Plants that bag cement, feed and fertiliser still stack pallets by hand at the end of the line. They need a floor-mounted palletizing robot arm, with a gripper that picks up one filled bag at a time from a roller conveyor, sets it on a pallet in any direction and never tips it on the way. Conveyors and pallets stand all round the robot. Heavier tools for other goods will later go on the same arm, so it must carry far more than one bag.

The hall is indoors and dusty, and work runs in three shifts. A separate servo cabinet and compressed air are on site. If current or air fails, the arm must stay where it is and the bag must stay in the gripper. Each powered arm movement needs a mechanical stop that survives a run at full speed and load.

The maker builds robots, with its own foundry, machine shop and motor assembly. It pours no iron wall thicker than 60 mm and has no line borer.

| Item | Target or limit |
|---|---|
| Yearly volume | 200 |
| Load on the tool face, gripper included | 300 kg |
| Reach from the swivel axis to the tool's axis | at least 2.8 m |
| Bag | up to 760 × 380 × 160 mm, 50 kg |
| Stack | up to 1.6 m above the floor, 1.6 to 2.4 m from the swivel axis |
| Swivel | a full turn, at least 80°/s |
| Turning the tool | at least 170°/s |
| Tool face, to suit existing tools | 160 mm pilot, 63 mm bore, 125 mm circle with ten M10 and two 10 mm dowel holes at 30° steps |
| Floor fixing | within 1.1 × 1.1 m |
| Mass with gripper and floor plate | at most 2,700 kg, for one truck lift |
| Supplies | 200 V three-phase, air at 6 bar |

---

**Keeping weight off the arm**

300 kg is 2.94 kN. At 2.8 m it already puts 8.2 kN m on the swivel, before any arm is counted. A gantry would carry that easily, but its legs can't stand within 1.1 m square, so it has to be an arm on a column.

A serial arm with a motor at each joint is the obvious start. A motor and reducer for the upper arm weigh about 105 kg, and at an elbow 1.25 m out they cost the shoulder 1.3 kN m. It also needs another drive just to hold the bag level. I use parallelograms instead. A crank on the shoulder axis works the upper arm through a rear link, so both arm motors sit on the turret. Two rods and a bell crank keep the wrist level without a motor. Four driven axes remain: swivel S, lower arm L, upper arm U and tool T.

The arms are 1,250 and 1,400 mm long. The shoulder is 270 ahead of the swivel axis and the tool 250 ahead of the wrist. With the arms opened to 170° the reach is 270 + 2,640 + 250 = 3,160 mm.

A parallelogram loses its lever when it folds flat, so the pins are placed for both ends of travel. The rear link's pins are 470 back and 40 up. That leaves a lever of 121 mm with the arms 170° apart and 123 mm at 20°; without the 40 up, the first would be 82 mm. Payload, wrist and arm make about 5.5 kN m about the elbow, so the link carries 5.5 / 0.12 = 46 kN. Its two pins are therefore pressed right through crank and tail. The front rod's pins, 430 ahead and 325 up, keep at least 198 mm of lever over U's whole range.

**Holding the load**

A counterweight on the crank balances part of the upper arm and leaves U about 3.9 kN m to hold. A second weight for L would have to swing below the shoulder, where the turret is. L gets a spring balancer behind it: two nested springs pull 10.8 kN on a 0.26 m lever with the arm level, or 2.8 kN m. About 465 kg at the elbow makes 5.7 kN m, and the lower arm and link add roughly 1.7, so L holds about 4.6.

S, L and U share one motor: 35 N m rated, 88 peak. L and U use a 17-tooth pinion on the reducer's three 55-tooth gears, then 52 pins, 168:1 in all. At 85 % efficiency that gives 35 × 168 × 0.85 = 5.0 kN m, and 12.6 at the peak; the reducer is rated 5.39 and 13.47. L's margin is only 8 %, which decides the upper arm's material. In iron with the same walls it would gain about 90 kg and add 1.1 kN m. So upper arm, bell crank, wrist fork and wrist drum are A356, while turret, lower arm, crank and rear link are ductile iron.

S runs at 182:1 through an idler and a hollow reducer, which leaves the centre free for cables. The reducer limits it to 4.9 kN m rated and 12.25 peak. Its own bearings replace a slewing ring: I estimate 27 kN m of overturning while the arms brake, against a rating of 34.3. T has a small motor in the wrist at 92:1, for 0.65 kN m rated and 1.8 peak.

**Stopping a full turn**

A fixed stop with a crush tube on each side takes about 40° out of the circle. So a dog under the swivel plate pushes a slider 66 mm each way before a tube meets a lug. The tube, 40 × 3 in S355, folds at about 118 kN; 43 mm of folding takes 5 kJ, and 64 mm is free. L and U end on polyurethane blocks good for 2.4 kJ. Arms, payload and rotors together bring about 1.8 and 2.3 kJ at rated speed.

**Castings and pivots**

At 200 a year, sand casting suits the large links and the balancer's cradle: cored where they must be hollow, drafted 1.5°, and milled only at the seats. The counterweight is a shell with 48 mm walls, open toward the crank, because a solid block would break the foundry's 60 mm limit. The cradle's buffer post would be 64 mm through if solid, so a core hollows it from below. The turret's boss for the rear rod stands on a 40 mm lug and is 56 mm through; on a 48 mm lug it would be 64. The upper arm's 10 mm wall thickens to 22 at the tail, which the link bends sideways.

Without a line borer, the elbow's fork is bored from each side on the same tooling holes. Each side gets a taper roller bearing 30214 on its own flanged pin. An M20 screw through a spacer joins the pins, so the bearings' thrust doesn't spread the fork. The spacer's length sets the preload, and split shims fill what is left under the near pin's flange. The links' pins are turned 42CrMo4 with ground journals. Gears are hobbed 16MnCr5, case-hardened. Flat covers and the gripper's valve bracket are laser-cut. Each motor is built here round a bought stator and rotor, between milled shields in a sawn extrusion.

Against dust, the arms' roller bearings have lip seals or are sealed themselves; the balancer's trunnions have only greased bushes. The greased link pivots also have a relief valve across the rollers from the grease inlet.

**Taking the bag**

Suction is unsure on dusty sacks, and a side clamp squeezes a loose bag out of shape. Two rows of ten tines reach under the bag between the conveyor's rollers. Shut, they leave 169 mm under the raised clamp pad, and 161 under its two screw heads, for a 160 mm bag, and the side guides stand 384 mm apart for 380.

Half the bag and half the clamp's force are 406 N. Even at the tines' tips, 230 mm from the shaft, that puts only 93 N m on a jaw. A 50 mm cylinder gives 1,178 N on a 0.114 m lever, or 134 N m. If air or current fails, double-solenoid valves and a check valve keep only trapped air in it, and any leak would in time drop the bag. So each cylinder has a lock in its front cover: at the end of the stroke, where the jaw is shut, a spring drives a pin into a groove in the rod, and only the air that opens the jaw lifts it out. The lock holds 1,300 N, and the jaw asks for 93 / 0.114 = 816. One that grips the rod anywhere would need a longer cylinder. Opening tines sweep to 468 mm below the tool face, so the bag drops up to 129 mm on a clear layer. Beside bags already laid, the tines must open above those, and the drop grows to 289 mm. That stays open until the buyer says what fall the bags bear; if under 289 mm, the tines must be redrawn to sweep less deep or to drag out from under the bag.

**Lines, assembly and service**

All lines enter at the rear of the base and rise through the swivel; those for wrist and gripper run on inside both arms. I use no slip ring. S twists them 180° over 0.8 m and T 360° over 1.2 m, which is 225 and 300° a metre; the lines are chosen for 360.

Base, swivel and turret go together first. Lower arm, balancer, crank and rear link are joined on the bench and lowered between the cheeks, then the reducers go in from outside. Counterweight, upper arm, wrist, rods and gripper follow, then the harness, through hand holes and hatches, and last the floor plate. After a swivel crash the slider comes out to the rear and the dog downward, with the turret in place. Jack screws hold the balancer's springs while its pins are pulled.

**Check against the brief**

- Payload 300 kg: not shown yet. L's 8 % rests on estimated weights and efficiency; it must be reckoned again from weighed parts, and a stronger balancer or motor fitted if it vanishes. Continuous motor heating to be tested.
- Reach: met, 3,160 mm.
- Bag: width met, 384 mm for 380. Height not yet: bent tines vary by more than the 1 mm under the screw heads, so the pad needs countersunk screws. Grip on soft bags and the drop to be tested. The buyer has yet to confirm a conveyor with gaps at the tines' 80 mm pitch, clear to 129 mm below the bag.
- Stack: met. The top bag's seat at 1.44 m, with bags beside it, needs the tool face at 2.07 m. At 1.6 and 2.4 m out that takes L = −14° and +24°, with U below 13°, inside −45 to 90° and the 15.5° limit. Lower layers fold the arms to 48° apart at most, against 20° allowed.
- Level bag: met, by the rods.
- Swivel: met, 360° at 90°/s; the motor turns 2,726 of its 3,000 rpm.
- Tool speed: met, 195°/s at 2,986 rpm, with almost nothing in reserve.
- Tool face: met, 160 mm pilot, 63 mm bore, ten M10 and two 10 mm dowel holes at 30° steps on 125 mm.
- Floor fixing: met, 980 × 980 mm.
- Mass: met. I budgeted 2,130 kg, but the pieces as sized come to about 2,390 of the 2,700 allowed, to be weighed.
- Supplies: met, 200 V and 6 bar.
- Power failure: met for the arm, whose brakes hold 72 × 168 = 12.1 kN m against 4.6. The jaws' locks hold 1,300 N against 816 at rest; the bag's push in an emergency stop must still be worked out. The clamp has only trapped air; whether that lasts until the arm stands still is to be tested.
- Stops: missed for T, which only the controller limits. It needs a dragged stop like the swivel's, sized for the heaviest tool; that may halve its ±360°, still enough for any bag direction. Missed too for the angle between the arms: by volume its small buffers take 2.4 × 113 / 486 = 0.6 kJ each, and U alone brings 2.3. They must grow to suit both arms moving at once, an energy I haven't worked out, and may cost some of the angle; the rear link, through which the folding arms are stopped, and its pins must be checked for a blow well above their 46 kN. U's own buffer must grow too: 2.3 of its 2.4 kJ are used, and the motor's rated push takes the rest in 11 ms, likely before the drives trip. The stops of L and S are to be tested; the motor's rotor adds about 0.6 kJ to the 5 reckoned for S, which needs a new crush tube after a hit. These sums leave out the motors' push until the drives trip; buffers and tube must be sized with it.
- Dust: to be tested.
- Three shifts: open. The lives of reducers, bearings, springs and lines, and the aluminium castings' fatigue, must be calculated for the plant's cycle.
- Boring limit: met, as paired bores are each cut from their own side. Foundry limit: missed at a few local spots. Cores must bring every such spot down to 60 mm or less.
- Volume of 200: suits these processes; not costed.

The model that follows still lacks T's stop, the pad's countersunk screws, the larger buffers for U and for the angle between the arms, and these last cores; all must be made before its release.

design.py (build123d, millimetres) builds the pieces and their assembly, and ends with product, the parts list, where each made piece names the folder of its shop programs. Its other words: bodies: what moves as one, the first standing still; joins: how the copies of a body hold; joints: a tree, each at 0 in the pose drawn; stops: copies that meet at the end of a range; loops: pins that close a linkage; couples: gears, screws, belts and cables; followers: pushed along until they touch; springs: their two ends; cables: drawn only; order: each copy with the way it comes from, and how far; show: about six seconds of the product at work; stands: false if it is held, hung or bolted down; mounted: what a wall, door or bench holds; yearly: how many are made in a year; spec: the ratings, loads, sizes and flows of such a product; drives: what moves each axis; tools: tool points with their payload. Part 1 of 6:

FILE: design.py
"""Four-axis palletizing robot, 300 kg, with a fork gripper for bags.

Links are drawn in side view: x along the link, y up, z along the pivots toward the counterweight's side."""

import math
from bisect import bisect
from collections import defaultdict
from functools import cache
from itertools import accumulate
from types import SimpleNamespace as Sizes

from build123d import *


# Axes, in mm and degrees
SHOULDER = (270, 880)  # ahead of the swivel axis, above the base's foot
LOWER_L, UPPER_L = 1250, 1400
WRIST_AHEAD, FLANGE_DROP = 250, 300
TAIL = (-470, 40)  # the rear link's pins, from shoulder and elbow
REAR_PIN, FRONT_PIN = (-310, 145), (430, 325)  # the levelling rods' pins
POSE_S, POSE_L, POSE_U, POSE_T = 31, -32, 15, 10
SPEED = {"S": 90, "L": 95, "U": 105, "T": 195}
PAYLOAD_KG, BAG_KG, EFFICIENCY, AIR_BAR, CLAMP_BAR = 300, 50, 0.85, 6, 2
REDUCER_NM = {"S": (4900, 12250), "L": (5390, 13470), "U": (5390, 13470), "T": (980, 2450)}  # rated and peak; the amplifiers' limits keep to them
RANGE_S, RANGE_L, RANGE_U, RANGE_T = (-180, 180), (-45, 90), (-120, 15.5), (-360, 360)

# Shop sizes
DRAFT = 1.5
SLOPE = math.tan(math.radians(DRAFT))
BLEND = 4  # a casting's inside corners
LEAD = 0.8  # lead-in chamfer of seats, spigots and shaft ends
PLAY, WIDE_PLAY = 0.06, 0.1  # come off a spigot that slips into its seat: a small one, and a pilot over 100
TIGHT, TURNED_TIGHT = 0.06, 0.09  # go on a shaft that is pressed in: ground, and turned
SNUG, FIRM = 0.012, 0.03  # go on a journal and come off a seat: for ball bearings, and for roller bearings
SHORT = 0.5  # a journal ends so far inside the ring that is clamped on it
FLOAT = 1  # room behind the outer ring of a floating bearing
SHIM_T = 1  # picked in steps of 0.05 to preload a pair of taper roller bearings
CLEAR = {3: 3.4, 4: 4.5, 5: 5.5, 6: 6.6, 8: 9, 10: 11, 12: 13.5, 16: 17.5, 20: 22}  # clearance holes
HEAD = {3: 5.5, 4: 7, 5: 8.5, 6: 10, 8: 13, 10: 16, 12: 18, 16: 24, 20: 30}  # ISO 4762 heads
SINK = {6: 11, 8: 15, 10: 18, 12: 20, 16: 26}  # counterbores
KEY_AF = {3: 2.5, 4: 3, 5: 4, 6: 5, 8: 6, 10: 8, 12: 10, 16: 14, 20: 17}
TOOLING_D = 9  # holes that hold a casting on the machine's table
O_RING_SUNK = 0.9  # a 3 mm cord in a groove 2.4 deep
ZERO_D, ZERO_DEEP = 8, 12  # a pin through two such holes sets an axis to zero
LIFT_D, LIFT_DEEP = 20, 32  # threads for hoist rings
SLOT_PLAY = 1  # beside a pilot or another dowel, a dowel stands in a slot with so much room toward it and away from it
CENTRE = [(0, 0)]


def polar(r, angle, centre=(0, 0)):
    return centre[0] + r * math.cos(math.radians(angle)), centre[1] + r * math.sin(math.radians(angle))


def ring(d, count, start=0, centre=(0, 0)):
    """A bolt circle."""
    return [polar(d / 2, start + 360 * k / count, centre) for k in range(count)]


def corners(x, y, centre=(0, 0)):
    return [(centre[0] + i * x, centre[1] + j * y) for i, j in ((1, 1), (-1, 1), (-1, -1), (1, -1))]


# Floor plate and base: x ahead, z up
FLOOR_W, FLOOR_T, FLOOR_EAR_R, FLOOR_WAIST, FLOOR_HOLE_D = 980, 50, 70, 425, 440
ANCHORS, ANCHOR_D = corners(425, 425), 24
BASE_W, FOOT_T, BASE_R, BASE_H, BASE_WALL = 720, 40, 314, 238, 20
BASE_BOLTS = corners(320, 270) + corners(270, 320)
BASE_DOWELS, BASE_SLOT_DEEP = [(300, 215), (-300, -215)], 32
BASE_TOOLING, BASE_LIFTS = ring(500, 4), ring(770, 4, 45)
BOTTOM_D, BOTTOM_T, BOTTOM_SUNK, BOTTOM_SCREWS = 636, 2, 8, ring(618, 8, 22.5)  # a sheet shuts the base under the harness
BOX_END, BOX_W, BOX_H, BOX_WALL, BOX_POCKET_W = -480, 380, 176, 25, 50  # the connector box behind
BOX_SCREWS = [(x, y) for x in (-156, -36, 36, 156) for y in (-74, 74)]
HATCH_AT, HATCH, HATCH_COVER, HATCH_SCREWS = (-398, 100), (120, 84, 24), (156, 116, 10), corners(68, 48)  # one on each side, for the battery and for wiring the sockets
S_ZERO = polar(348, 150)

# The swivel's stop. The dog pushes a slider along the box's roof, so that a whole turn is free; past that a tube folds up against a lug
S_DOG_R, S_DOG, S_DOG_H, S_DOG_SUNK = 334, (40, 56, 10), 22, 10  # along the radius, across it, and its corners
S_TRACK_X, S_TRACK_Z, S_TRACK_L, S_LUG_Z = -344, 170, 316, 220
S_BLOCK_W, S_BLOCK_PLAY, S_BLOCK_H = 56, 0.4, 73
CRUSH_D, CRUSH_WALL, CRUSH_L, CRUSH_SUNK, CRUSH_Z = 40, 3, 76, 12, 29  # it folds at about 118 kN over 43 mm: the 5 kJ of 300 kg at full reach and speed
S_BLOCK_SLIDE = (S_TRACK_L - S_BLOCK_W) / 2 - CRUSH_L + CRUSH_SUNK
S_BLOCK_AT = (S_BLOCK_W + S_DOG[1]) / 2 + 1  # where the dog leaves it at S = -180
KEEPER, KEEPER_SCREWS = (48, 290, 12), [(0, y) for y in (-120, -40, 40, 120)]  # with this bar off, the slider comes out to the rear

# Swivel drive
S_SEAT, S_FLANGE_D, S_FLANGE_T, S_PILOT_D, S_BOTTOM, S_CARRIER_D = 170, 520, 30, 440, 85, 400
S_CASE_BOLTS, S_CARRIER_BOLTS = ring(485, 16, 11.25), ring(340, 12, 25)
S_PLATE_Z, S_PLATE_T, S_PLATE_D, S_PLATE_PILOT = 245, 45, 720, 170
TURRET_Z = S_PLATE_Z + S_PLATE_T
MODULE, BACKLASH, GEAR_W = 2, 0.12, 22
PINION_TEETH, IDLER_TEETH, CENTRE_TEETH, CRANK_TEETH = 17, 99, 85, 55
S_REDUCTION, SHOULDER_PINS, T_REDUCTION = 37.34, 52, 36.75
S_MOTOR_ANGLE = 250
IDLER_R = (CENTRE_TEETH + IDLER_TEETH) * MODULE / 2
S_MOTOR_R = IDLER_R + (IDLER_TEETH + PINION_TEETH) * MODULE / 2
IDLER_AT, S_MOTOR_AT = polar(IDLER_R, S_MOTOR_ANGLE), polar(S_MOTOR_R, S_MOTOR_ANGLE)
PINION_REACH = 133  # from a shoulder motor's face to the middle of the teeth
S_MOTOR_Z = 476
S_GEAR_Z = TURRET_Z + 12
NEEDLE, NEEDLE_ROOM = (25, 32, 16), 32  # needle bearing HK2516 under the swivel pinion
S_SLEEVE_D, S_SLEEVE_BORE, S_GEAR_BOLTS = 150, 112, ring(134, 6)
S_O_RING, IDLER_SPIGOT, IDLER_SPIGOT_L = 370, 36, 30  # the O-ring lies outside the carrier's bolts
IDLER_THREAD, IDLER_WASHER = 22, (13, 35, 5)
GUARD_D, GUARD_BORE, GUARD_PILOT, GUARD_COLLAR, GUARD_COLLAR_H, GUARD_MOUTH = 100, 92, 106, 114, 24, 98
GUARD_FLANGE_D, GUARD_FLANGE_T, GUARD_SCREWS, GUARD_SEAL = 150, 6, ring(132, 4, 45), (GUARD_D, 120, 12)
S_DRAIN, S_DRAIN_L = Rot(0, 0, 130) * Pos(S_PILOT_D / 2, 0, S_BOTTOM + 17) * Rot(0, 90, 0), 98  # a pipe from the reducer's floor through the base's wall

# Turret: x ahead, y up. Rows are height, front, half width, fullness
TURRET_ROWS = [(TURRET_Z, 336, 336, 2), (360, 334, 334, 2), (430, 336, 332, 2), (510, 368, 326, 2.6), (595, 422, 314, 3.7), (680, 468, 302, 5), (755, 490, 297, 5.6),
               (815, 496, 294, 6)]
TURRET_REAR, TURRET_WALL, DECK_Z, DECK_T, RIM_Z, CHEEK_BACK = -335, 22, 455, 26, 680, 42
CHEEK_IN, CHEEK_OUT, BARREL_R, CHEEK_BORE, CHEEK_SEAT_D = 205, 305, 249, 402, 410
TURRET_BOLTS = [polar(288, a) for a in (326, 343, 0, 212, 180, 122, 150, 32)]  # in plan
TURRET_GRIP = 155
TURRET_DOWELS = [polar(288, a) for a in (295, 65)]  # the first, beside the swivel pinion, has the round hole
TURRET_WINDOW, TURRET_WINDOW_D = (170, 560), 84
ROD_LUG_Z = -315
STOP_ANGLE, STOP_PAD_R = -14, 259
STOP_W, STOP_L, STOP_T, STOP_Z = 100, 160, 46, 222  # the U axis' stop block, and its middle along the shoulder
STOP_HEEL, STOP_HEEL_L = 44, 60  # it reaches in behind the cheek, carries the buffer and stands on a corbel, so its screws take no shear
STOP_SCREWS = [(-24, -6), (-24, -54), (24, -30)]

BLOCK_BUFFER, BLOCK_BUFFER_H, LOW_BUFFER_H, BUFFER_FLOOR, BUFFER_SCREWS = (90, 60, 4), 90, 45, 10, [(-25, 0), (25, 0)]
L_FRONT_BUFFERS, LEDGE_Z = [(452, -47), (452, 47)], RIM_Z + 4  # in plan
L_REAR_BUFFER, LUG_FLANK = (236, -225, -72), 173.6  # off the balancer's lug, from the shoulder: square to its flank, along it, and across
U_BUFFER = (-580, -170, 155)  # under the crank at the end of its range, from the shoulder
BUFFER_D, BUFFER_H, BUFFER_STUD = 60, 40, 25  # a round one meets at each end of the angle between the arms
ARM_BUFFER, LINK_BUFFER = (893, 37), (88, -53)
SWITCH, SWITCH_X, SWITCH_SCREWS, SWITCH_GRIP = (50, 26, 26), LOWER_L - 119, [(-13, 0), (13, 0)], 38  # in the fork; it sees the upper arm's hub, and drops out at a notch
NOTCH_D, NOTCH_DEEP, NOTCHES = 30, 20, [polar(96, a) for a in (349, 181)]

# Shoulder drives
DRIVE_FACE, R_FLANGE_D, R_FLANGE_T, R_PILOT_D, R_PILOT_H, R_CARRIER_D = 190, 395, 30, 340, 9, 300
R_CASE_BOLTS, R_CARRIER_BOLTS, R_CENTRE_D = ring(372, 18, 10), ring(266, 12, 15), 130
ADAPTER_D, ADAPTER_T, ADAPTER_BOLTS = 492, 30, ring(452, 16, 11.25)
CRANK_GEAR_R = (PINION_TEETH + CRANK_TEETH) * MODULE / 2
GREASE_INLET = (100, 0)  # beside the motor's flange; the grease passes the cycloid discs and the spur gears, and leaves through the link
OUTLET_R, OUTLET_ANGLE, OUTLET_DEEP, OUTLET_D = 120, 300, 24, 8
R_CASE_DOWEL, R_CARRIER_DOWEL, ADAPTER_DOWEL, R_ZERO = (186, 0), (0, 133), (226, 0), polar(161, 240)

# The pivot that rods, rear link and balancer share
EYE_D, EYE_W, EYE_GAP, LUG_T = 130, 64, 2, 50
LIP_D, LIP_W, SEAL_D, SEAL_W, LAND_D, LAND_END = 66, 2, 80, 8, 60, 11
PAIR_BORE, PAIR_D, PAIR_W, CUP_Z, CUP_W = 50, 90, 49, 16, 39
PIN_FLANGE_D, PIN_FLANGE_T, STUB_FLANGE_T, SPIGOT_D, SPIGOT_L = 106, 12, 16, 45, 16
PIN_SCREWS, END_SCREWS, CAP_SCREWS = ring(83, 6), ring(30, 3), ring(110, 4, 45)
END_PLATE_D, END_PLATE_T, CAP_T, CAP_H = 62, 8, 8, 20
STUB_REACH = STUB_FLANGE_T + EYE_GAP
PIN_JACKS, ELBOW_JACKS = ring(83, 2, 90), ring(124, 2, 90)  # two M8 screws push a pin out
RELIEF_Z, RELIEF_THREAD, RELIEF_WAY, RELIEF_SUNK = 13, 14, 5, 2  # grease passes the rollers and leaves in front of the seal, through a valve that opens at 0.2 bar
ROD_RELIEF, LINK_RELIEFS, BELL_RELIEF = 45, (210, 30), 60  # where it sits round an eye

# Lower arm: x from the shoulder, y to the rear. Rows are x, front, rear, far side, near side, fullness
LOWER_ROWS = [(40, -150, 80, -178, 128, 5), (200, -142, 62, -172, 130, 5), (380, -138, 34, -152, 132, 5), (600, -136, 28, -140, 134, 5), (820, -134, 28, -142, 138, 5),
              (1000, -122, 40, -152, 152, 6), (1130, -98, 44, -156, 156, 7), (LOWER_L, -70, 60, -156, 156, 7)]
LOWER_WALL, HUB_R, HUB_NEAR, HUB_WALL, HUB_DISH_D = 13, 204, 134, 16, 300
FORK_IN, FORK_OUT, FORK_R, FORK_FILLET = 108, 164, 92, 20
FORK_CROTCH = [(830, -150), (1040, 50)]  # where the slot's floor meets the front and the rear
LOWER_PORT, PORT_D, PORT_COVER_D, PORT_COVER_T = (700, -46), 60, 96, 3
ELBOW_BORE, ELBOW_D, ELBOW_W, ELBOW_LAND, ELBOW_SEAL_W = 70, 125, 26.25, 90, 12  # taper roller bearing 30214
ELBOW_FLANGE_D, ELBOW_SCREWS = 152, ring(124, 8, 22.5)
SPACER_D, SPACER_PILOT, SPACER_SEAL = 55, 10, (55, 72, 8)  # a screw through a spacer joins the two pins to one shaft, which takes thrust and tilt off the fork
TIE_L, TIE_SUNK, TIE_SINK, TIE_THREAD = 260, 25, 33, 38
STUB_BORE, STUB_D, STUB_W, CRANK_STUB_D, CRANK_STUB_SCREWS = 60, 110, 34, 140, ring(114, 6)  # sealed spherical roller bearing BS2-2212
STUB_Z = HUB_NEAR + 2

# Crank and counterweight: x along the upper arm. Weight rows are z, then rear, front, bottom, top
CRANK_IN = DRIVE_FACE - LUG_T
CRANK_SEAT_D, CRANK_FLANGE_D, CRANK_PIN_SCREWS, CRANK_JACKS = 90, 138, ring(116, 6), ring(116, 2, 90)
WEIGHT_ROWS = [(0, -950, -600, -262, 422), (80, -925, -602, -256, 416), (160, -872, -606, -232, 392), (230, -805, -612, -185, 345), (290, -728, -622, -95, 255)]
WEIGHT_WALL = 48
WEIGHT_BOLTS = [(-628, -40), (-628, 80), (-730, 80), (-820, 80), (-910, 80)]
WEIGHT_DOWELS = [(-628, 200), (-865, 80)]  # the weight hangs on them while its screws go in

# Rear link: x from the crank pin. Rows are x, bow to the rear, depth
LINK_Z = CRANK_IN - EYE_GAP - EYE_W / 2
LINK_ROWS = [(0, 0, 104), (150, 76, 118), (320, 146, 126), (520, 184, 130), (740, 204, 130), (930, 186, 128), (1100, 100, 118), (LOWER_L, 0, 100)]
LINK_W = 50

# Upper arm: x from the elbow. Rows are x, bottom, top, far side, near side, fullness
UPPER_ROWS = [(TAIL[0], -12, 104, -46, 64, 4), (-350, 20, 186, -60, 68, 4), (-220, 30, 222, -80, 74, 4), (-70, 12, 226, -94, 97, 4.5), (110, 2, 218, -98, 98, 4.5),
              (310, 8, 196, -94, 94, 4.5),
              (530, 16, 166, -86, 86, 4), (800, -14, 140, -80, 80, 4), (1100, -44, 106, -74, 74, 4), (UPPER_L, -52, 54, -66, 66, 4)]
UPPER_WALL, ELBOW_HUB_R, ELBOW_HUB_Z, TIP_R = 10, 90, 104, 70
TAIL_FACE, TAIL_BACK = LINK_Z - EYE_W / 2 - EYE_GAP, -52
TAIL_WALL, TAIL_TAPER = 22, (80, -120)  # the wall thickens toward the tail, which the rear link bends sideways
TAIL_D, TAIL_SEAT_D, TAIL_FLANGE_D, TAIL_POCKET_D, TAIL_SCREWS, TAIL_JACKS = 150, 80, 128, 152, ring(106, 6), ring(106, 2, 90)
HAND_HOLES = [(300, 102, -102, 0), (800, 63, -86, -6)]  # on the far side, one under each harness clamp: x, y, z and turn
HAND_HOLE, HAND_COVER, HAND_SCREWS, HAND_RIM = (120, 76, 30), (156, 112, 24), corners(63, 41), 22

# Levelling linkage
ROD_D, ROD_WALL, ROD_SOCKET = 50, 4, 56  # the tube stands this far from the eye's centre
BELL_MOUTH, BELL_IN, BELL_OUT, BELL_FRONT_Z = -(FORK_OUT + STUB_REACH), -226, -262, -222
BELL_HUB_L, BELL_RIB_W = BELL_MOUTH - ROD_LUG_Z, 56  # two bearings 30210 stand back to back and far apart, as the rear rod pulls beside the plate
MAST_Z = BELL_FRONT_Z + 2 * STUB_REACH + EYE_W

# Wrist: x from its pivot, y up
WRIST_IN, WRIST_OUT, WRIST_PIN_Z = 84, 120, 127
TIP_Z = WRIST_PIN_Z + SHIM_T - LUG_T - EYE_GAP
TIP_BEARING_W = 21.75  # taper roller bearing 30210
DRUM_D, DRUM_TOP, DRUM_H, DRUM_DECK, DRUM_WALL = 360, -108, 178, 18, 10
DRUM_PORT_SUNK, DRUM_RING_T = 7, 32
DRUM_BOLTS, DRUM_DOWELS = corners(112, 101), [(0, 101), (0, -101)]
T_PINION_TEETH, T_GEAR_TEETH, T_GEAR_W, T_GEAR_Z = 30, 75, 20, -44
T_MOTOR_R = (T_PINION_TEETH + T_GEAR_TEETH) * MODULE / 2
T_SEAT, T_FLANGE_D, T_FLANGE_T, T_PILOT_D, T_TOP = 124, 250, 22, 200, 62  # depths under the drum's top
T_CASE_BOLTS, T_CARRIER_BOLTS, T_GEAR_BOLTS = ring(228, 12, 15), ring(92, 12, 15), ring(84, 6)
T_SLEEVE_D, T_SLEEVE_BORE, T_TUBE_D, T_TUBE_BORE, T_CARRIER_PILOT = 100, 64, 55, 46, 76
T_TUBE_PILOT, T_TUBE_END, T_SEAL, T_DOWEL = 60, -171, (T_TUBE_D, 68, 8), polar(74, 15)
FLANGE_D, FLANGE_T, FLANGE_PILOT, FLANGE_BORE = 180, 28, 160, 63
TOOL_BOLTS = [polar(62.5, a) for a in range(0, 360, 30) if a % 180 != 90]
TOOL_DOWELS = ring(125, 2, 90)
T_ZERO_ANGLE, T_ZERO_Z, T_ZERO_D = 90, 21, 6  # a pin through the drum's skirt enters the flange's rim

# Spring balancer, from the shoulder
TRUNNION, BALANCER_PIN_R, BALANCER_Z = (-770, -136), 276, -135
BALANCER_PIN = polar(BALANCER_PIN_R, math.degrees(math.atan2(TRUNNION[1], TRUNNION[0])) - 90)  # on the lower arm: it has no lever when that is upright
BALANCER_LUG_Z = BALANCER_Z + EYE_W / 2 + EYE_GAP
CAN_D, CAN_WALL, CAN_FRONT, CAN_REAR, CAN_END_T, CAN_BOSS_Z = 250, 9, 390, -350, 30, 150
TRUNNION_D, TRUNNION_BUSH_D, TRUNNION_BUSH_L, TRUNNION_SCREWS = 40, 44, 25, ring(66, 4, 45)
PULL_D, PULL_BUSH_D, PULL_BUSH_L, PULL_L, PISTON_D, PISTON_T = 49.92, 55, 50, 810, 222, 20  # the rod reaches this far from its eye's centre
CAN_NOSE, LID_T, LID_SCREWS = CAN_FRONT + 30, 12, ring(238, 8, 22.5)
JACKS, JACK_L, JACK_STOWED, JACK_NUT_H = ring(100, 2, 90), 120, 20, 14.8  # two M16 screws in the lid; run in against the piston, they take the springs' force off the pins
GUIDE_TUBE_D, GUIDE_TUBE_BORE, GUIDE_TUBE_L, GUIDE_TUBE_COLLAR, WIPER = 66, 52, 280, 5, (ROD_D, 60, 7)
GUIDE_FLANGE_D, GUIDE_TUBE_SCREWS = 88, ring(77, 4, 0)
SPRING_STEP = 7  # piston and can centre each spring on a step
SPRINGS = [Sizes(wire=18, outer=220, coils=11, free=935, shorter=0),  # of opposite hands, greased; shot-peened
           Sizes(wire=14, outer=174, coils=13, free=840, shorter=2 * SPRING_STEP)]  # at L = 90 they pull 10.8 kN, and are 89 and 103 clear of solid
CRADLE_Z, CRADLE_PAD, CRADLE_T, EAR_IN, EAR_OUT, EAR_SEAT, EAR_TOP = 466, 4, 44, 156, 189, 186, 49
CRADLE_BOLTS, CRADLE_DOWELS = [(-130, 20), (-130, 190), (-205, 215), (-290, 75), (-255, -85)], [(-170, 40), (-195, 165)]  # in plan

# Servo motors: z = 0 is the flange's face. Inside
LARGE = Sizes(side=180, corner=22, pcd=200, bolt=12, pilot=114.3, front=24, frame=150, rear=20, cover=90, stator=155, gap=116, stack=118, core=42, end=32, end_l=58,
              key=(10, 8, 32), nose=(35, 72, 17),
              heel=(30, 62, 16), seal=52, brake=(140, 46, 25), brake_key=(8, 7, 18), brake_screw=6, tie=8, tie_at=(79, 42), end_screw=8, plug=32, rated=35, peak=88,
              o_ring=120, bolt_l=40, tie_l=190, brake_screw_l=55)
SMALL = Sizes(side=130, corner=16, pcd=145, bolt=8, pilot=110, front=20, frame=80, rear=18, cover=76, stator=108, gap=76, stack=48, core=30, end=22, end_l=42,
              key=(6, 6, 25), nose=(25, 52, 15),
              heel=(20, 47, 14), seal=40, brake=(90, 32, 17), brake_key=(5, 5, 14), brake_screw=4, tie=5, tie_at=(56.5, 29), end_screw=6, plug=20, rated=8.3, peak=23,
              o_ring=115, bolt_l=35, tie_l=120, brake_screw_l=40)
PLUG_L, STANDOFF_HOLE = 48, 4.2
MOTOR_SPIGOT, ENCODER_D, ENCODER_H, ENCODER_BORE, ENCODER_SHAFT_L, ENCODER_SCREWS = 4, 58, 28, 10, 16, ring(48, 2, 90)
BRAKE_SPIGOT, ENCODER_SPIGOT, ENCODER_FLAT = 2, (30, 40), 4  # spigots centre the encoder on its shaft, and a flat drives its disc

# Harness. An entry frame's sizes are its outline, the window under it and its screws
GROMMET_T, SLIT, ENTRY_T = 20, 1.5, 17
ENTRIES = {"Base": Sizes(outline=(222, 76), window=(184, 54), screws=corners(102, 24)), "Hub": Sizes(outline=(98, 58), window=(64, 40), screws=corners(41, 16))}
BASE_ENTRY_Y, HUB_ENTRY_ANGLE, HUB_ENTRY_R = -22, 158, 212
CLIP_D, CLIP_W, CLIP_REACH, CLIP_THREAD = 44, 20, 34, 18  # a harness clamp's middle stands CLIP_REACH from the wall that it is screwed to
CLIP_PILOT, CLIP_PILOT_L, CLIP_HOLE, CLIP_WASHER = 12, 6, 12.5, (8.4, 24, 2)
LOWER_CLIP, UPPER_CLIPS, WRIST_CLIP = (936, -4.2, ARM_BUFFER[1]), [(300, 179, 203), (800, 123, 147)], (178, 67)  # on the arms: x, and the wall's two faces
ELBOW_WAY, ELBOW_WAY_Z = [(-100, -40, 45), (0, -90, 40), (70, -20, 30), (85, 55, 30), (0, 0, 55)], 26  # the harness crosses each joint inside its hub
TIP_WAY, TIP_WAY_Z = [(-80, 0, 32), (0, 0, 40), (70, 10, 35), (60, 90, 30), (-110, 80, 30)], 22
POWER_D, SMALL_POWER_D, SIGNAL_D, SWITCH_D = 20, 10, 8, 4  # the air hose is as thick as a signal cable
LANE_R, LOW_RUN, HIGH_RUN = 32, 19, 48  # all lines but the T signal cross the base at these two heights over its foot
LINES = {name: Sizes(d=d, lane=lane, socket=socket, entry=entry, run=run) for name, d, lane, socket, entry, run in (
    # its angle in the guard tube, its place on the plate and in the frame, and its offset and height on the way between frame and tube
    ("L power", POWER_D, 69, (-74, -34), (-64, -6), (52, LOW_RUN)), ("S power", POWER_D, 241, (74, -2), (36, -8), (-34, LOW_RUN)),
    ("U power", POWER_D, 287, (74, -38), (68, -8), (-106, LOW_RUN)), ("T power", SMALL_POWER_D, 0, (-74, -6), (-26, -16), (12, LOW_RUN)),
    ("T signal", SIGNAL_D, 28, (10, -2), (-11, -6), (14, 33)), ("tool", SIGNAL_D, 324, (-4, -40), (8, -16), (-6, LOW_RUN)),
    ("L signal", SIGNAL_D, 104, (4, 8), (-42, 6), (44, HIGH_RUN)), ("air", SIGNAL_D, 131, (-28, 42), (-30, 19), (30, HIGH_RUN)),
    ("limit", SWITCH_D, 153, (10, 17), (-16, 14), (16, HIGH_RUN)), ("U signal", SIGNAL_D, 175, (20, 14), (-2, 12), (2, HIGH_RUN)),
    ("S signal", SIGNAL_D, 205, (22, 2), (13, 8), (-13, HIGH_RUN)))}
ARM_LANES = {"T signal": (8, 8), "tool": (-8, 8), "air": (-8, -8), "T power": (8, -8), "limit": (0, 0)}  # to the left in the arms' plane, and across it
SIDE_LANES, SPOOL_LANES, SIDE_GROMMET_Z = [(0, -10), (0, 16)], [(-5, 0), (5, 0)], 294
ELBOW_BOW = (1148, 92)  # slack in the lower arm's fork

# Gripper, for bags to 760 x 380 x 160: x along the jaws, z = 0 is the tool flange's face
SPOOL_H, SPOOL_FLANGE_T, SPOOL_D, SPOOL_BORE, SPOOL_WINDOW_D, SPOOL_SCREWS = 134, 14, 92, 46, 24, ring(69, 6)
SPOOL_DOWELS = [polar(37, a) for a in (90, 210)]  # the frame goes on one way only
FRAME_L, FRAME_W, FRAME_T, FRAME_DECK_W, FRAME_ARM_W = 380, 724, 12, 440, 60
JAW_Y, JAW_D, BLOCK_X, BLOCK_H, BLOCK_PITCH = 280, 30, 160, 42.9, 121  # pillow block UCP206
JAW_Z = -SPOOL_H - FRAME_T - BLOCK_H
TINES, TINE_PITCH, TINE_D, TINE_UPPER, TINE_LOWER, TINE_BEND, TINE_R, JAW_OPEN = 10, 80, 14, 162, 200, 80, 30, 35
TINE_X = [(k - (TINES - 1) / 2) * TINE_PITCH for k in range(TINES)]
TINE_SCREW_Y = JAW_D / 2 - 1.5  # a screw through the shaft draws each tine against its hole and keeps it in line
LEVER_L, LEVER_T, LEVER_HUB_R, LEVER_LEAN, JAW_SWING = 130, 20, 30, 15, 45
RAM_X, RAM_L, RAM_STROKE, RAM_SIDE, RAM_PORTS = 84, 342, 100, 65, (43.5, 216.5)  # ISO 15552 cylinder 50 x 100, from eye to eye when in
EYE_T, EYE_BORE, EYE_PIN_L, EYE_WASHER_T = 21, 16, 25, 3
EYE_SEAT = RAM_X - EYE_PIN_L / 2 - EYE_WASHER_T / 2  # the faces of lever and post
LEVER_X = EYE_SEAT - LEVER_T
GUIDE_Y, GUIDE_L, GUIDE_DROP, GUIDE_T = 196, 760, 172, 4
CLAMP_X, CLAMP_STROKE, CLAMP_PAD = 152, 80, (560, 320, 8)
RAM_FORCE, CLAMP_FORCE = round(AIR_BAR / 10 * math.pi * 25**2), round(2 * CLAMP_BAR / 10 * math.pi * 16**2)
VALVE_Y, VALVE_Z, VALVE_SIZE = -95, 22, (52, 100, 116)
BRACKET_X, BRACKET_W, BRACKET_T = -192, 90, 4


# ---------------------------------------------------------------- shapes that the pieces share

ON_FLOOR, HANGING = (Align.CENTER, Align.CENTER, Align.MIN), (Align.CENTER, Align.CENTER, Align.MAX)
FLIP = Rot(180, 0, 0)
PLAN = Rot(-90, 0, 0)  # lays a plan (z up) into a side view (y up)
SIDE = Rot(90, 0, 0)  # stands a side view in a plan
ALONG_X = Rot(0, 90, 0)
UPRIGHT = Plane((0, 0, 0), (0, 1, 0), (0, 0, 1))


def up(z, points=CENTRE, frame=Location()):
    """Places on a face that looks along +z."""
    return [frame * Pos(x, y, z) for x, y in points]


def down(z, points=CENTRE, frame=Location()):
    """Places on a face that looks along -z."""
    return [frame * Pos(x, y, z) * FLIP for x, y in points]


def around(places, points, lift=0):
    return [place * Pos(x, y, lift) for place in places for x, y in points]


def turned(*profile):
    """A solid of revolution about z, from corners (diameter, z), or (diameter, z, r) where one is rounded."""
    face = Face(Wire.make_polygon([(d / 2, 0, z) for d, z, *_ in profile]))
    for d, z, r in (corner for corner in profile if len(corner) == 3):
        face = face.fillet_2d(r, [face.vertices().sort_by_distance((d / 2, 0, z))[0]])
    return Solid.revolve(face, 360, Axis.Z)


def disc(d, z0, z1, at=(0, 0)):
    return Solid.make_cylinder(d / 2, abs(z1 - z0), Plane((*at, min(z0, z1))))


def boss(d, z0, z1, at=(0, 0)):
    """A round boss of diameter d at z0, with draft toward z1."""
    return Solid.make_cone(d / 2, d / 2 - abs(z1 - z0) * SLOPE, abs(z1 - z0), Plane((*at, z0), z_dir=(0, 0, z1 - z0)))


def barrel(d, z0, z1, at=(0, 0), mid=0, edge=0):
    """A round hub that is widest at the parting, mid; edge rounds its rims."""
    hub = turned((0, z0), (d - 2 * (mid - z0) * SLOPE, z0), (d, mid), (d - 2 * (z1 - mid) * SLOPE, z1), (0, z1))
    if edge:
        hub = hub.fillet(edge, [e for e in hub.edges().filter_by(GeomType.CIRCLE) if abs(e.center().Z - mid) > 1])
    return Pos(*at) * hub


def belt(circles, z=0):
    """The outline that runs anticlockwise round circles (x, y, r); a negative r is a hollow."""
    pairs = list(zip(circles, circles[1:] + circles[:1]))
    ways = [math.degrees(math.atan2(b[1] - a[1], b[0] - a[0]) - math.acos((a[2] - b[2]) / math.dist(a[:2], b[:2]))) for a, b in pairs]
    edges = []
    for (a, b), before, after in zip(pairs, ways[-1:] + ways, ways):
        turn = (after - before) % 360 - 360 * (a[2] < 0)
        edges.append(Edge.make_three_point_arc(*[(*polar(a[2], before + turn * f, a), z) for f in (0, 0.5, 1)]))
        edges.append(Edge.make_line((*polar(a[2], after, a), z), (*polar(b[2], after, b), z)))
    return Face(Wire(edges))


def drafted(circles, z0, z1, edge=0):
    """The belt at z0, drawn to z1 with draft; edge rounds the rim there."""
    plate = Solid.extrude_taper(belt(circles, z0) if z1 > z0 else -belt(circles, z0), Vector(0, 0, z1 - z0), DRAFT)
    return plate.fillet(edge, plate.faces().sort_by(Axis.Z)[-(z1 > z0)].edges()) if edge else plate


def slab(circles, z0, z1, mid=0, edge=0):
    """The belt at the parting, mid, with draft to both faces."""
    return drafted(circles, mid, z1, edge).fuse(drafted(circles, mid, z0, edge))


def rounded(x0, x1, y0, y1, r):
    """Circles for a rectangle with round corners."""
    return [(x0 + r, y0 + r, r), (x1 - r, y0 + r, r), (x1 - r, y1 - r, r), (x0 + r, y1 - r, r)]


def centred(size, more=0):
    """The same about the origin, from (length, width, corner), grown by `more` all round."""
    length, width, r = size
    return rounded(-length / 2 - more, length / 2 + more, -width / 2 - more, width / 2 + more, r + more)


def section(x, y0, y1, z0, z1, n, slope):
    """The outline across x. n: 2 is an ellipse, 6 nearly square. Both halves lean in from z = 0 by slope."""
    y, half, edges = (y0 + y1) / 2, (y1 - y0) / 2, []
    turns = [k * math.pi / 400 for k in range(401)]
    rise = [abs(math.sin(t)) ** (2 / n) if 0 < k < 400 else 0 for k, t in enumerate(turns)]
    for high in (z1, z0):
        lean = slope * abs(high)
        fine = [Vector(x, y + (half - lean * r) * math.copysign(abs(math.cos(t)) ** (2 / n), math.cos(t)), high * r) for t, r in zip(turns, rise)]
        run = [0, *accumulate((b - a).length for a, b in zip(fine, fine[1:]))]
        spots = [(bisect(run, s := run[-1] * k / 16) - 1, s) for k in range(1, 16)]
        points = [fine[0], *(fine[i] + (fine[i + 1] - fine[i]) * ((s - run[i]) / (run[i + 1] - run[i])) for i, s in spots), fine[-1]]
        ways = [Vector(0, -lean, way * high).normalized() * (run[-1] / 16) for way in (1, -1)]
        edges.append(Edge.make_spline(points, ways, parameters=list(range(17)), scale=False))
    return Wire(edges)


def even(rows, count=18):
    """Rows at even steps, on curves that pass through the given ones and never overshoot them."""
    steps = [b[0] - a[0] for a, b in zip(rows, rows[1:])]
    rates = [[(v - u) / h for u, v in zip(a, b)] for a, b, h in zip(rows, rows[1:], steps)]
    slopes = [rates[0], *([2 * p * q / (p + q) if p * q > 0 else 0 for p, q in zip(a, b)] for a, b in zip(rates, rates[1:])), rates[-1]]
    out = []
    for i in range(count):
        s, k = i * sum(steps) / (count - 1), 0
        while k < len(steps) - 1 and s > steps[k]:
            s, k = s - steps[k], k + 1
        t, h = s / steps[k], steps[k]
        out.append([(1 + 2 * t) * (1 - t) ** 2 * a + t * (1 - t) ** 2 * h * p + t * t * (3 - 2 * t) * b + t * t * (t - 1) * h * q
                    for a, b, p, q in zip(rows[k], rows[k + 1], slopes[k], slopes[k + 1])])
    return out


def flowing(rows, wall=0, span=None, at=Plane.XY, sections=18):
    """A smooth solid along x through rows (x, y0, y1, z0, z1, n); with wall, the room inside it, over span. The wall may be a function of x."""
    rows, thick = even(rows, 60), wall if callable(wall) else lambda x: wall
    near = [(rows[max(k - 1, 0)], rows[min(k + 1, len(rows) - 1)]) for k in range(len(rows))]
    steep = [[math.hypot(1, (b[i] - a[i]) / (b[0] - a[0])) for i in range(1, 5)] for a, b in near]
    rows = [(r[0], *(r[i + 1] + thick(r[0]) * s[i] * (-1) ** i for i in range(4)), r[5], SLOPE * max(s[:2]))
            for r, s in zip(rows, steep) if not span or span[0] <= r[0] <= span[1]]
    return Solid.make_loft([at * section(*r) for r in even(rows, sections)])


def blend(shape, r=BLEND):
    """Adds a boss and rounds its root."""
    add(shape)
    fillet(edges(Select.NEW), r)


def drill(places, d, depth):
    """Holes into the face at each place."""
    add([place * disc(d, -depth, 0.5) for place in places], mode=Mode.SUBTRACT)


def recess(places, size, depth):
    """Milled pockets (length, width, corner)."""
    add([place * Solid.extrude(belt(centred(size)), (0, 0, -depth)) for place in places], mode=Mode.SUBTRACT)


def slot_place(first, second):
    """The second place, with x toward the first."""
    return Location(Plane(second.position, first.position - second.position, second.z_axis.direction))


def dowel_slot(places, d, depth):
    """A pilot or dowel stands at the first place. The slot at the second holds the angle and leaves their distance free."""
    add(slot_place(*places) * Solid.extrude(belt([(-SLOT_PLAY, 0, d / 2), (SLOT_PLAY, 0, d / 2)]), (0, 0, -depth)), mode=Mode.SUBTRACT)


def seat(places, d, depth):
    """Bores with a lead-in."""
    add([place * turned((0, -depth), (d, -depth), (d, -LEAD), (d + 2 * LEAD, 0), (0, 0)) for place in places], mode=Mode.SUBTRACT)


def sunk(places, size, through):
    """Counterbored holes for socket screws."""
    drill(places, CLEAR[size], through)
    drill(places, SINK[size], size + 1)


def shaft(*steps, bore=0):
    """A stepped shaft from (diameter, z0, z1), with a lead-in on each outer corner."""
    profile = [(bore, steps[0][1])]
    for before, (d, z0, z1), after in zip([(0,), *steps], steps, [*steps[1:], (0,)]):
        profile += [(d - 2 * LEAD, z0), (d, z0 + LEAD)] if d > before[0] + 2 * LEAD else [(d, z0)]
        profile += [(d, z1 - LEAD), (d - 2 * LEAD, z1)] if d > after[0] + 2 * LEAD else [(d, z1)]
    return turned(*profile, (bore, steps[-1][2]))


def teeth(count, z0, z1):
    """An involute spur wheel, 20 degrees, with a tooth on +x."""
    pitch = count * MODULE / 2
    base, root, tip = pitch * math.cos(math.radians(20)), pitch - 1.25 * MODULE, pitch + MODULE
    involute = lambda r: math.degrees(math.tan(a := math.acos(min(base / r, 1))) - a)
    half = lambda r: math.degrees((math.pi * MODULE / 2 - BACKLASH) / (2 * pitch)) + involute(pitch) - involute(r)
    start = max(base, root)
    radii = (start, (start + tip) / 2, tip)
    edges = []
    for k in range(count):
        spot = lambda r, side, tooth=k: polar(r, 360 * tooth / count + side * half(r))
        edges += [Edge.make_three_point_arc(*[spot(r, side) for r in radii]) for side in (-1, 1)]
        edges += [Edge.make_line(spot(tip, -1), spot(tip, 1)), Edge.make_line(spot(root, 1), spot(root, -1, k + 1))]
        if start > root:
            edges += [Edge.make_line(spot(root, side), spot(start, side)) for side in (-1, 1)]
    return Solid.extrude(Pos(0, 0, z0) * Face(Wire(edges)), (0, 0, z1 - z0))


def relief(mouth, angle, r=EYE_D / 2 + 1, z=RELIEF_Z):
    """Where spent grease leaves a hub."""
    return mouth * Rot(0, 0, angle) * Pos(r, 0, z) * ALONG_X


def relief_ways(faces):
    drill(faces, 10, RELIEF_THREAD)
    drill(faces, RELIEF_WAY, 36)


def eye_seats(mouth, angle):
    """The bores, screw holes and grease outlet of a bearing eye; z runs from its mouth toward the cap."""
    face = up(EYE_W, frame=mouth)
    drill(face, LIP_D, EYE_W)
    drill(face, SEAL_D, EYE_W - LIP_W)
    seat(face, PAIR_D - FIRM, EYE_W - CUP_Z)
    drill(around(face, CAP_SCREWS), 8, 16)
    relief_ways([relief(mouth, angle)])


def stub_seat(faces):
    """The pilot and tapped holes under a pivot stub."""
    seat(faces, SPIGOT_D, SPIGOT_L + 2)
    drill(around(faces, PIN_SCREWS), 10, 23)


def pin_seat(faces):
    """The bore and tapped holes of a lug for a pivot pin."""
    seat(faces, LAND_D, LUG_T)
    drill(around(faces, PIN_SCREWS), 10, 22)


def outlet(face, rim):
    """Where a shoulder reducer's grease leaves the hub of its link."""
    return face * Rot(0, 0, OUTLET_ANGLE) * Pos(rim, 0, -OUTLET_DEEP) * ALONG_X


def drive_seat(face, rim):
    """The pilot, dowel's slot, tapped holes and grease outlet for a shoulder reducer's case."""
    seat([face], R_PILOT_D, R_PILOT_H)
    drill(around([face], R_CASE_BOLTS), 12, 24)
    dowel_slot(around([face], CENTRE + [R_CASE_DOWEL]), 12, 20)
    drill(around([face], [polar(OUTLET_R, OUTLET_ANGLE)]), OUTLET_D - 1, OUTLET_DEEP)
    drill([outlet(face, rim)], OUTLET_D, rim - OUTLET_R + 5)
    drill([outlet(face, rim)], 10, 14)


def motor_bolts(m):
    return ring(m.pcd, 4, 45)


def port_screws(faces):
    return around(faces, ring(PORT_COVER_D - 18, 4, 45))


# ---------------------------------------------------------------- floor plate and base
# A casting's skin, room (its cores) and pads take the machining stock, which is 0 on the finished piece.


def floor_outline():
    ear, sweep = FLOOR_W / 2 - FLOOR_EAR_R, 1100
    return [c for a in (45, 135, 225, 315) for c in ((*polar(ear * math.sqrt(2), a), FLOOR_EAR_R), (*polar(FLOOR_WAIST + sweep, a + 45), -sweep))]


@cache
def make_floor_plate():
    with BuildPart() as plate:
        extrude(belt(floor_outline()), FLOOR_T, dir=(0, 0, 1))
        drill(up(FLOOR_T), FLOOR_HOLE_D, FLOOR_T)
        drill(up(FLOOR_T, ANCHORS), ANCHOR_D + 1, FLOOR_T)
        drill(up(FLOOR_T, BASE_BOLTS), 20, FLOOR_T)
        drill(up(FLOOR_T, BASE_DOWELS), 12, 20)
    return plate.part


BOX_FACE = Location(Plane((BOX_END, 0, BOX_H / 2), (0, -1, 0), (-1, 0, 0)))
BASE_EARTH = BOX_FACE * Pos(0, 44, BOX_END + BASE_R + 10) * Rot(0, 0, 180)  # on the box's back wall
BASE_ENTRY = BOX_FACE * Pos(0, BASE_ENTRY_Y, BOX_END + BASE_R + 10)
BOX_OPENING = (BOX_W - 2 * BOX_WALL, BOX_H - 2 * BOX_WALL - 4, 16)
HATCHES = [Pos(HATCH_AT[0], side * (BOX_W / 2 - HATCH_AT[1] * SLOPE), HATCH_AT[1]) * Rot(side * (DRAFT - 90), 0, 0) for side in (-1, 1)]  # the first holds the battery
S_TRACK_FRONT, KEEPER_AT = S_TRACK_X + S_BLOCK_W / 2, Pos(S_TRACK_X - (S_BLOCK_W + KEEPER[0]) / 2, 0, S_TRACK_Z)
S_TRACK = (S_BLOCK_W + KEEPER[0] + 2, S_TRACK_L, 9)
S_TRACK_AT = Pos(S_TRACK_FRONT - S_TRACK[0] / 2, 0, S_LUG_Z)


def base_skin(stock=0):
    ear = BASE_W / 2 - 36
    foot = [c for a in (0, 90, 180, 270) for c in ((*polar(BASE_R + 22 + 500, a), -500), (*polar(ear, a, polar(255, a + 90)), 36),
                                                   (*polar(ear, a + 90, polar(255, a)), 36))]
    with BuildPart() as skin:
        add(drafted([(x, y, r + stock * SLOPE) for x, y, r in foot], -stock, FOOT_T, 5))
        with BuildSketch(Plane.XZ):
            with BuildLine():
                Polyline((0, FOOT_T - 10), (BASE_R + 14, FOOT_T - 10), (BASE_R + 14, FOOT_T))
                RadiusArc((BASE_R + 14, FOOT_T), (BASE_R, FOOT_T + 24), 30)
                Polyline((BASE_R, FOOT_T + 24), (BASE_R - 6, BASE_H - 4), (BASE_R - 10, BASE_H), (0, BASE_H), (0, FOOT_T - 10))
            make_face()
        revolve(axis=Axis.Z)
        add(drafted(rounded(BOX_END - 30, -200, -BOX_W / 2 - stock * SLOPE, BOX_W / 2 + stock * SLOPE, 12), -stock, BOX_H, 5))
        for side in (1, -1):
            add(drafted(rounded(S_TRACK_X - 50, -240, *sorted((side * (S_TRACK_L / 2 - 3), side * (BOX_W / 2 - 6))), 8), BOX_H - 10, S_LUG_Z))
    return skin.part


def box_pockets():
    """Beside the entry frame the box's room runs on to the drum, so that the wall between them stays even"""
    width, height, corner = BOX_OPENING
    with BuildPart() as pockets:
        with BuildSketch(BASE_ENTRY * Pos(0, -BASE_ENTRY_Y, corner)):
            with Locations(*[(side * (width - BOX_POCKET_W) / 2, 0) for side in (1, -1)]):
                RectangleRounded(BOX_POCKET_W, height, corner)
        extrude(amount=-100)
        add(disc(2 * BASE_R + 4, 0, BOX_H), mode=Mode.SUBTRACT)
    return pockets.part


def base_room(stock=0):
    inside = 2 * (BASE_R - BASE_WALL)
    with BuildPart() as room:
        add(turned((0, -60), (inside, -60), (inside + 4, -stock), (inside - 4, S_SEAT - 50, 3 * BLEND), (inside - 30, S_SEAT - 34, 3 * BLEND),
                   (S_PILOT_D - 2 * stock, S_SEAT - 34), (S_PILOT_D - 2 * stock, S_SEAT + stock),
                   (S_FLANGE_D + 16 - 2.4 * stock, S_SEAT + stock), (S_FLANGE_D + 28, S_SEAT - 5, BLEND), (inside - 24, S_SEAT - 5, BLEND),
                   (inside - 10, S_SEAT + 4, BLEND), (inside - 12, BASE_H), (inside - 15, BASE_H + 40), (0, BASE_H + 40)))
        with BuildSketch(BOX_FACE):
            RectangleRounded(*BOX_OPENING)
        extrude(amount=BOX_END + BASE_R + 10)
        add(box_pockets())
        with BuildSketch(BASE_ENTRY):
            RectangleRounded(*ENTRIES["Base"].window, 7)
        extrude(amount=-100)
        with BuildSketch(*[face * Pos(0, 0, 1) for face in HATCHES]):
            RectangleRounded(*HATCH)
        extrude(amount=-BOX_WALL - 10)
        with Locations((BOX_END - 40, 0, BOX_H / 2)):
            Box(80, BOX_W + 20, BOX_H + 20)
    return room.part

@cache
def make_base():
    with BuildPart() as base:
        add(base_skin())
        add(base_room(), mode=Mode.SUBTRACT)
        seat(up(S_SEAT), S_PILOT_D, 34)
        drill(up(S_SEAT, S_CASE_BOLTS), 12, 34)
        drill(up(FOOT_T, BASE_BOLTS), CLEAR[20], FOOT_T)
        drill(up(FOOT_T, BASE_BOLTS), 36, 2)
        drill(up(FOOT_T, BASE_DOWELS[:1]), 12, FOOT_T)
        dowel_slot(down(0, BASE_DOWELS), 12, BASE_SLOT_DEEP)
        drill(up(S_SEAT, BASE_TOOLING), TOOLING_D, 40)
        drill([*around([BOX_FACE], BOX_SCREWS), BASE_EARTH], 6, 14)
        drill(around([BASE_ENTRY], ENTRIES["Base"].screws), 5, 12)
        drill(up(FOOT_T, BASE_LIFTS), LIFT_D, FOOT_T)
        drill(up(S_LUG_Z, [S_ZERO]), ZERO_D, ZERO_DEEP)
        drill([S_DRAIN * Pos(0, 0, S_DRAIN_L)], 18, 30)
        recess([S_TRACK_AT], S_TRACK, S_LUG_Z - S_TRACK_Z)
        drill(around([KEEPER_AT], KEEPER_SCREWS), 10, 15)
        drill(around(HATCHES, HATCH_SCREWS), 6, 12)
        drill(down(0), BOTTOM_D + 4, BOTTOM_SUNK)
        drill(down(BOTTOM_SUNK, BOTTOM_SCREWS), 5, 12)
    return base.part


@cache
def make_bottom_cover():
    with BuildPart() as cover:
        Cylinder(BOTTOM_D / 2, BOTTOM_T, align=ON_FLOOR)
        drill(up(BOTTOM_T, BOTTOM_SCREWS), CLEAR[5], BOTTOM_T)
    return cover.part


S_PLATE_HUB, S_PLATE_RIM, S_PLATE_WEB, S_PLATE_MID = 418, 516, (7, 31), 19
SWIVEL_TOOLING = [polar(234, a) for a in (20, 80, 140, 200, 310)]


def swivel_plate_skin(stock=0):
    """Rim and hub stand above a web."""
    top, (low, high), mid = S_PLATE_T + stock, S_PLATE_WEB, S_PLATE_MID
    rim = [(S_PLATE_D - 2 * abs(z - mid) * SLOPE, z) for z in (-stock, mid, top)]
    with BuildPart() as skin:
        add(turned((S_PLATE_PILOT - 3 * stock, mid), (S_PLATE_PILOT - 2 * stock, -stock), (S_PLATE_HUB - stock, -stock), (S_PLATE_HUB + low, low, BLEND),
                   (S_PLATE_RIM - low, low, BLEND), (S_PLATE_RIM + stock, -stock), *rim,
                   (S_PLATE_RIM + stock, top), (S_PLATE_RIM - S_PLATE_T + high, high, BLEND), (S_PLATE_HUB + S_PLATE_T - high, high, BLEND), (S_PLATE_HUB - stock, top),
                   (S_PLATE_PILOT - 2 * stock, top)))
    return skin.part


@cache
def make_swivel_plate():
    with BuildPart() as plate:
        add(swivel_plate_skin())
        seat(down(0), S_PLATE_PILOT, S_PLATE_T)
        sunk(up(S_PLATE_T, S_CARRIER_BOLTS), 16, S_PLATE_T)
        drill(up(S_PLATE_T, TURRET_BOLTS), 16, 30)
        drill(up(S_PLATE_T, TURRET_DOWELS), 12, 16)
        seat(up(S_PLATE_T, [IDLER_AT]), IDLER_SPIGOT, IDLER_SPIGOT_L + 1)
        seat(up(S_PLATE_T, [S_MOTOR_AT]), NEEDLE[1] - FIRM, NEEDLE[2])
        drill(up(S_PLATE_T, [S_MOTOR_AT]), NEEDLE[0] + 3, NEEDLE_ROOM)
        recess(down(0, [(S_DOG_R, 0)]), S_DOG, S_DOG_SUNK)
        drill(down(S_DOG_SUNK, [(S_DOG_R, 0)]), 16, 27)
        drill(up(S_PLATE_T, [S_ZERO]), ZERO_D, S_PLATE_T)
        drill(up(S_PLATE_T, SWIVEL_TOOLING), 10, S_PLATE_T)  # tooling holes, tapped and plugged afterwards
    return plate.part


@cache
def make_swivel_dog():
    """z = 0 lies under the swivel plate, whose pocket takes the blow. One screw from below frees it."""
    with BuildPart() as dog:
        extrude(belt(centred(S_DOG, -WIDE_PLAY / 2), -S_DOG_H), S_DOG_H + S_DOG_SUNK, dir=(0, 0, 1))
        sunk(down(-S_DOG_H), 16, S_DOG_H + S_DOG_SUNK)
    return dog.part


CRUSH_SEATS = [Pos(0, side * S_BLOCK_W / 2, CRUSH_Z) * Rot(-side * 90, 0, 0) for side in (1, -1)]


@cache
def make_swivel_stop():
    """The swivel plate above keeps it on its track."""
    with BuildPart() as block:
        Box(S_BLOCK_W - S_BLOCK_PLAY, S_BLOCK_W, S_BLOCK_H, align=ON_FLOOR)
        seat(CRUSH_SEATS, CRUSH_D, CRUSH_SUNK)
    return block.part


@cache
def make_crush_tube():
    """Renewed after a crash."""
    return shaft((CRUSH_D + TURNED_TIGHT, 0, CRUSH_L), bore=CRUSH_D - 2 * CRUSH_WALL)


@cache
def make_keeper():
    with BuildPart() as bar:
        with BuildSketch():
            RectangleRounded(*KEEPER[:2], 6)
        extrude(amount=KEEPER[2])
        drill(up(KEEPER[2], KEEPER_SCREWS), CLEAR[10], KEEPER[2])
    return bar.part


# ---------------------------------------------------------------- turret

ROD_LUG = (SHOULDER[0] + REAR_PIN[0], SHOULDER[1] + REAR_PIN[1])
S_MOTOR = Pos(*S_MOTOR_AT, S_MOTOR_Z) * Rot(0, 0, S_MOTOR_ANGLE - 90)
STOP = Pos(*SHOULDER, CHEEK_IN) * Rot(0, 0, STOP_ANGLE) * Pos(STOP_PAD_R, 0) * Rot(0, -DRAFT, 0) * Location(Plane((0, 0, STOP_Z - CHEEK_IN), (0, -1, 0), (1, 0, 0)))
TURRET_ROOF_PORTS = [polar(220, a) for a in (0, 45, 105, 222, 315)]  # grease inlets and vents
TURRET_DRAIN = PLAN * Rot(0, 0, 196) * Pos(-TURRET_REAR, 0, TURRET_Z + 16) * ALONG_X
GUARD_Z = DECK_Z + 20
CHEEK_DOWELS = [around([face], CENTRE + [ADAPTER_DOWEL]) for face in (Pos(*SHOULDER, CHEEK_OUT), Pos(*SHOULDER, -CHEEK_OUT) * FLIP * Rot(0, 0, 180))]
TURRET_LIFTS = [Pos(SHOULDER[0], SHOULDER[1] + BARREL_R, side * (CHEEK_IN + 30)) * PLAN for side in (1, -1)]


L_FRONT_SEATS = [PLAN * Pos(*at, LEDGE_Z) * Rot(0, 0, 90) for at in L_FRONT_BUFFERS]
L_REAR_FLANK = Pos(*SHOULDER) * Rot(0, 0, 90 - RANGE_L[0] + LUG_FLANK) * Pos(*L_REAR_BUFFER)
L_REAR_SEAT = L_REAR_FLANK * Location(Plane((0, 0, 0), (0, 1, 0), (-1, 0, 0)))


def turret_loft(wall=0):
    rows = [(z, -front, -TURRET_REAR, -half, half, n) for z, front, half, n in TURRET_ROWS]
    return flowing(rows, wall, (400, 900) if wall else None, UPRIGHT)


def cheeks(stock=0):
    pad = [(*polar(STOP_PAD_R - 12, STOP_ANGLE, polar(side * 46, STOP_ANGLE + 90, SHOULDER)), 12) for side in (-1, 1)]
    return [drafted([(*SHOULDER, BARREL_R), *pad], CHEEK_IN, CHEEK_OUT + stock), boss(2 * BARREL_R, -CHEEK_IN, -CHEEK_OUT - stock, SHOULDER)]


def ledge():
    """On the bowl's rim, under the lower arm's front buffers."""
    (x, y), (length, width, _) = L_FRONT_BUFFERS[1], BLOCK_BUFFER
    back, front, half = x - width / 2 + 4, x + width / 2 - 4, y + length / 2 + 4
    lip = slab([(back, LEDGE_Z + 10, 6), (back, LEDGE_Z - 62, 6), (front, LEDGE_Z - 10, 6), (front, LEDGE_Z + 10, 6)], -half, half)
    return lip.split(Plane((0, LEDGE_Z, 0), z_dir=(0, -1, 0)))


def rear_bracket():
    """A plate for the lower arm's rear buffer, on a rib that runs down to deck and wall."""
    length, width, _ = BLOCK_BUFFER
    plate = Solid.extrude(belt(rounded(0, 26, -length / 2 - 4, length / 2 + 4, 3), -width / 2 - 2), (0, 0, width + 4))
    ends = [(L_REAR_FLANK * Pos(13, side * (length / 2 - 12))).position for side in (1, -1)]
    rib = belt([(ends[0].X, ends[0].Y, 8), (ends[1].X, ends[1].Y, 8), (210, DECK_Z - 8, 8), (300, DECK_Z - 8, 8), (340, DECK_Z + 52, 6)], L_REAR_BUFFER[2] - 13)
    return (L_REAR_FLANK * plate).fuse(Solid.extrude(rib, (0, 0, 26)))


def corbel():
    """On the cheek's inner face, under the stop block's heel."""
    top = STOP_W / 2
    outline = belt([(top + 3, 3 - STOP_HEEL, 3), (top + 84, -76, 6), (top + 84, -62, 6), (top + 3, -5, 3)], -STOP_L / 2 + 4)
    return STOP * SIDE * Solid.extrude(outline, (0, 0, STOP_HEEL_L + 8))


def turret_skin(stock=0):
    funnel = [belt([(0, 0, hub), (*S_MOTOR_AT, r)], z) for z, hub, r in ((TURRET_Z - stock, 200, 56), (TURRET_Z + 40, 205, 60), (DECK_Z - 30, 260, 116),
            (DECK_Z + 30, 260, 116))]
    with BuildPart() as skin:
        add(turret_loft())
        if stock:
            extrude(skin.faces().filter_by(GeomType.PLANE).sort_by(Axis.Y)[0], stock)
        add(PLAN * Solid.make_loft([face.outer_wire() for face in funnel], ruled=True))
        add([*cheeks(stock), ledge()])
    return skin.part


def turret_room(stock=0):
    """Behind the cheeks, between them and inside the bowl."""
    top = SHOULDER[1] + BARREL_R + 50
    with BuildPart() as room:
        add(turret_loft(TURRET_WALL))
        add(slab(rounded(CHEEK_BACK + TURRET_WALL - 8, 700, DECK_Z, top, 20), -330, 330), mode=Mode.INTERSECT)
        add(slab(rounded(-420, CHEEK_BACK, DECK_Z, top, 30), -440, 440))
        add(slab(rounded(-60, 200, DECK_Z, top - 10, 30), -CHEEK_IN, CHEEK_IN))
        add(slab(rounded(100, 600, RIM_Z, top - 20, 30), -CHEEK_IN, CHEEK_IN))
    return room.part


def turret_pads(stock=0):
    lug = [(*ROD_LUG, 66), (SHOULDER[0] - 200, SHOULDER[1] - 50, 30), (SHOULDER[0] - 110, SHOULDER[1] + 180, 30)]
    cradle = [(x, y, 28) for x, y in CRADLE_BOLTS]
    return [*cheeks(stock), drafted(lug, -CHEEK_OUT + 46, -CHEEK_OUT + 6, 5), boss(EYE_D - 10, -CHEEK_OUT + 20, ROD_LUG_Z - stock, ROD_LUG),
            PLAN * boss(230, DECK_Z - 10, S_MOTOR_Z + stock, S_MOTOR_AT), PLAN * boss(GUARD_FLANGE_D + 8, DECK_Z - 10, GUARD_Z + stock),
            PLAN * drafted(cradle, DECK_Z - 10, CRADLE_Z + stock), ledge(), rear_bracket(), corbel()]


def turret_ways(stock=0):
    """The gear chamber, and the holes that are cored through walls and pads."""
    with BuildPart() as chamber:
        add(disc(2 * (-TURRET_REAR - TURRET_WALL - 4), TURRET_Z - 20, DECK_Z - DECK_T))
        add(turned((0, TURRET_Z - 20), (70, TURRET_Z - 20), (70, TURRET_Z + 40), (170, DECK_Z - DECK_T - 8), (170, DECK_Z - DECK_T),
                   (0, DECK_Z - DECK_T)).moved(Pos(*S_MOTOR_AT)))
        add([drafted([(x, y, 23), (1.13 * x, 1.13 * y, 30)], DECK_Z, TURRET_Z - 30) for x, y in TURRET_BOLTS + TURRET_DOWELS], mode=Mode.SUBTRACT)
        add([disc(LARGE.pilot - 6, DECK_Z - 40, S_MOTOR_Z + 20, S_MOTOR_AT), disc(GUARD_D - 6, DECK_Z - 40, GUARD_Z + 20)])
    bores = [Pos(*SHOULDER) * turned((0, side * 150), (CHEEK_BORE, side * 150), (CHEEK_BORE, side * (CHEEK_OUT + stock)), (CHEEK_BORE - 4, side * (CHEEK_OUT + 60)),
                                     (0, side * (CHEEK_OUT + 60))) for side in (1, -1)]
    return [PLAN * chamber.part, *bores, barrel(TURRET_WINDOW_D + 16, -370, 370, TURRET_WINDOW) - disc(200, -230, 230, TURRET_WINDOW)]
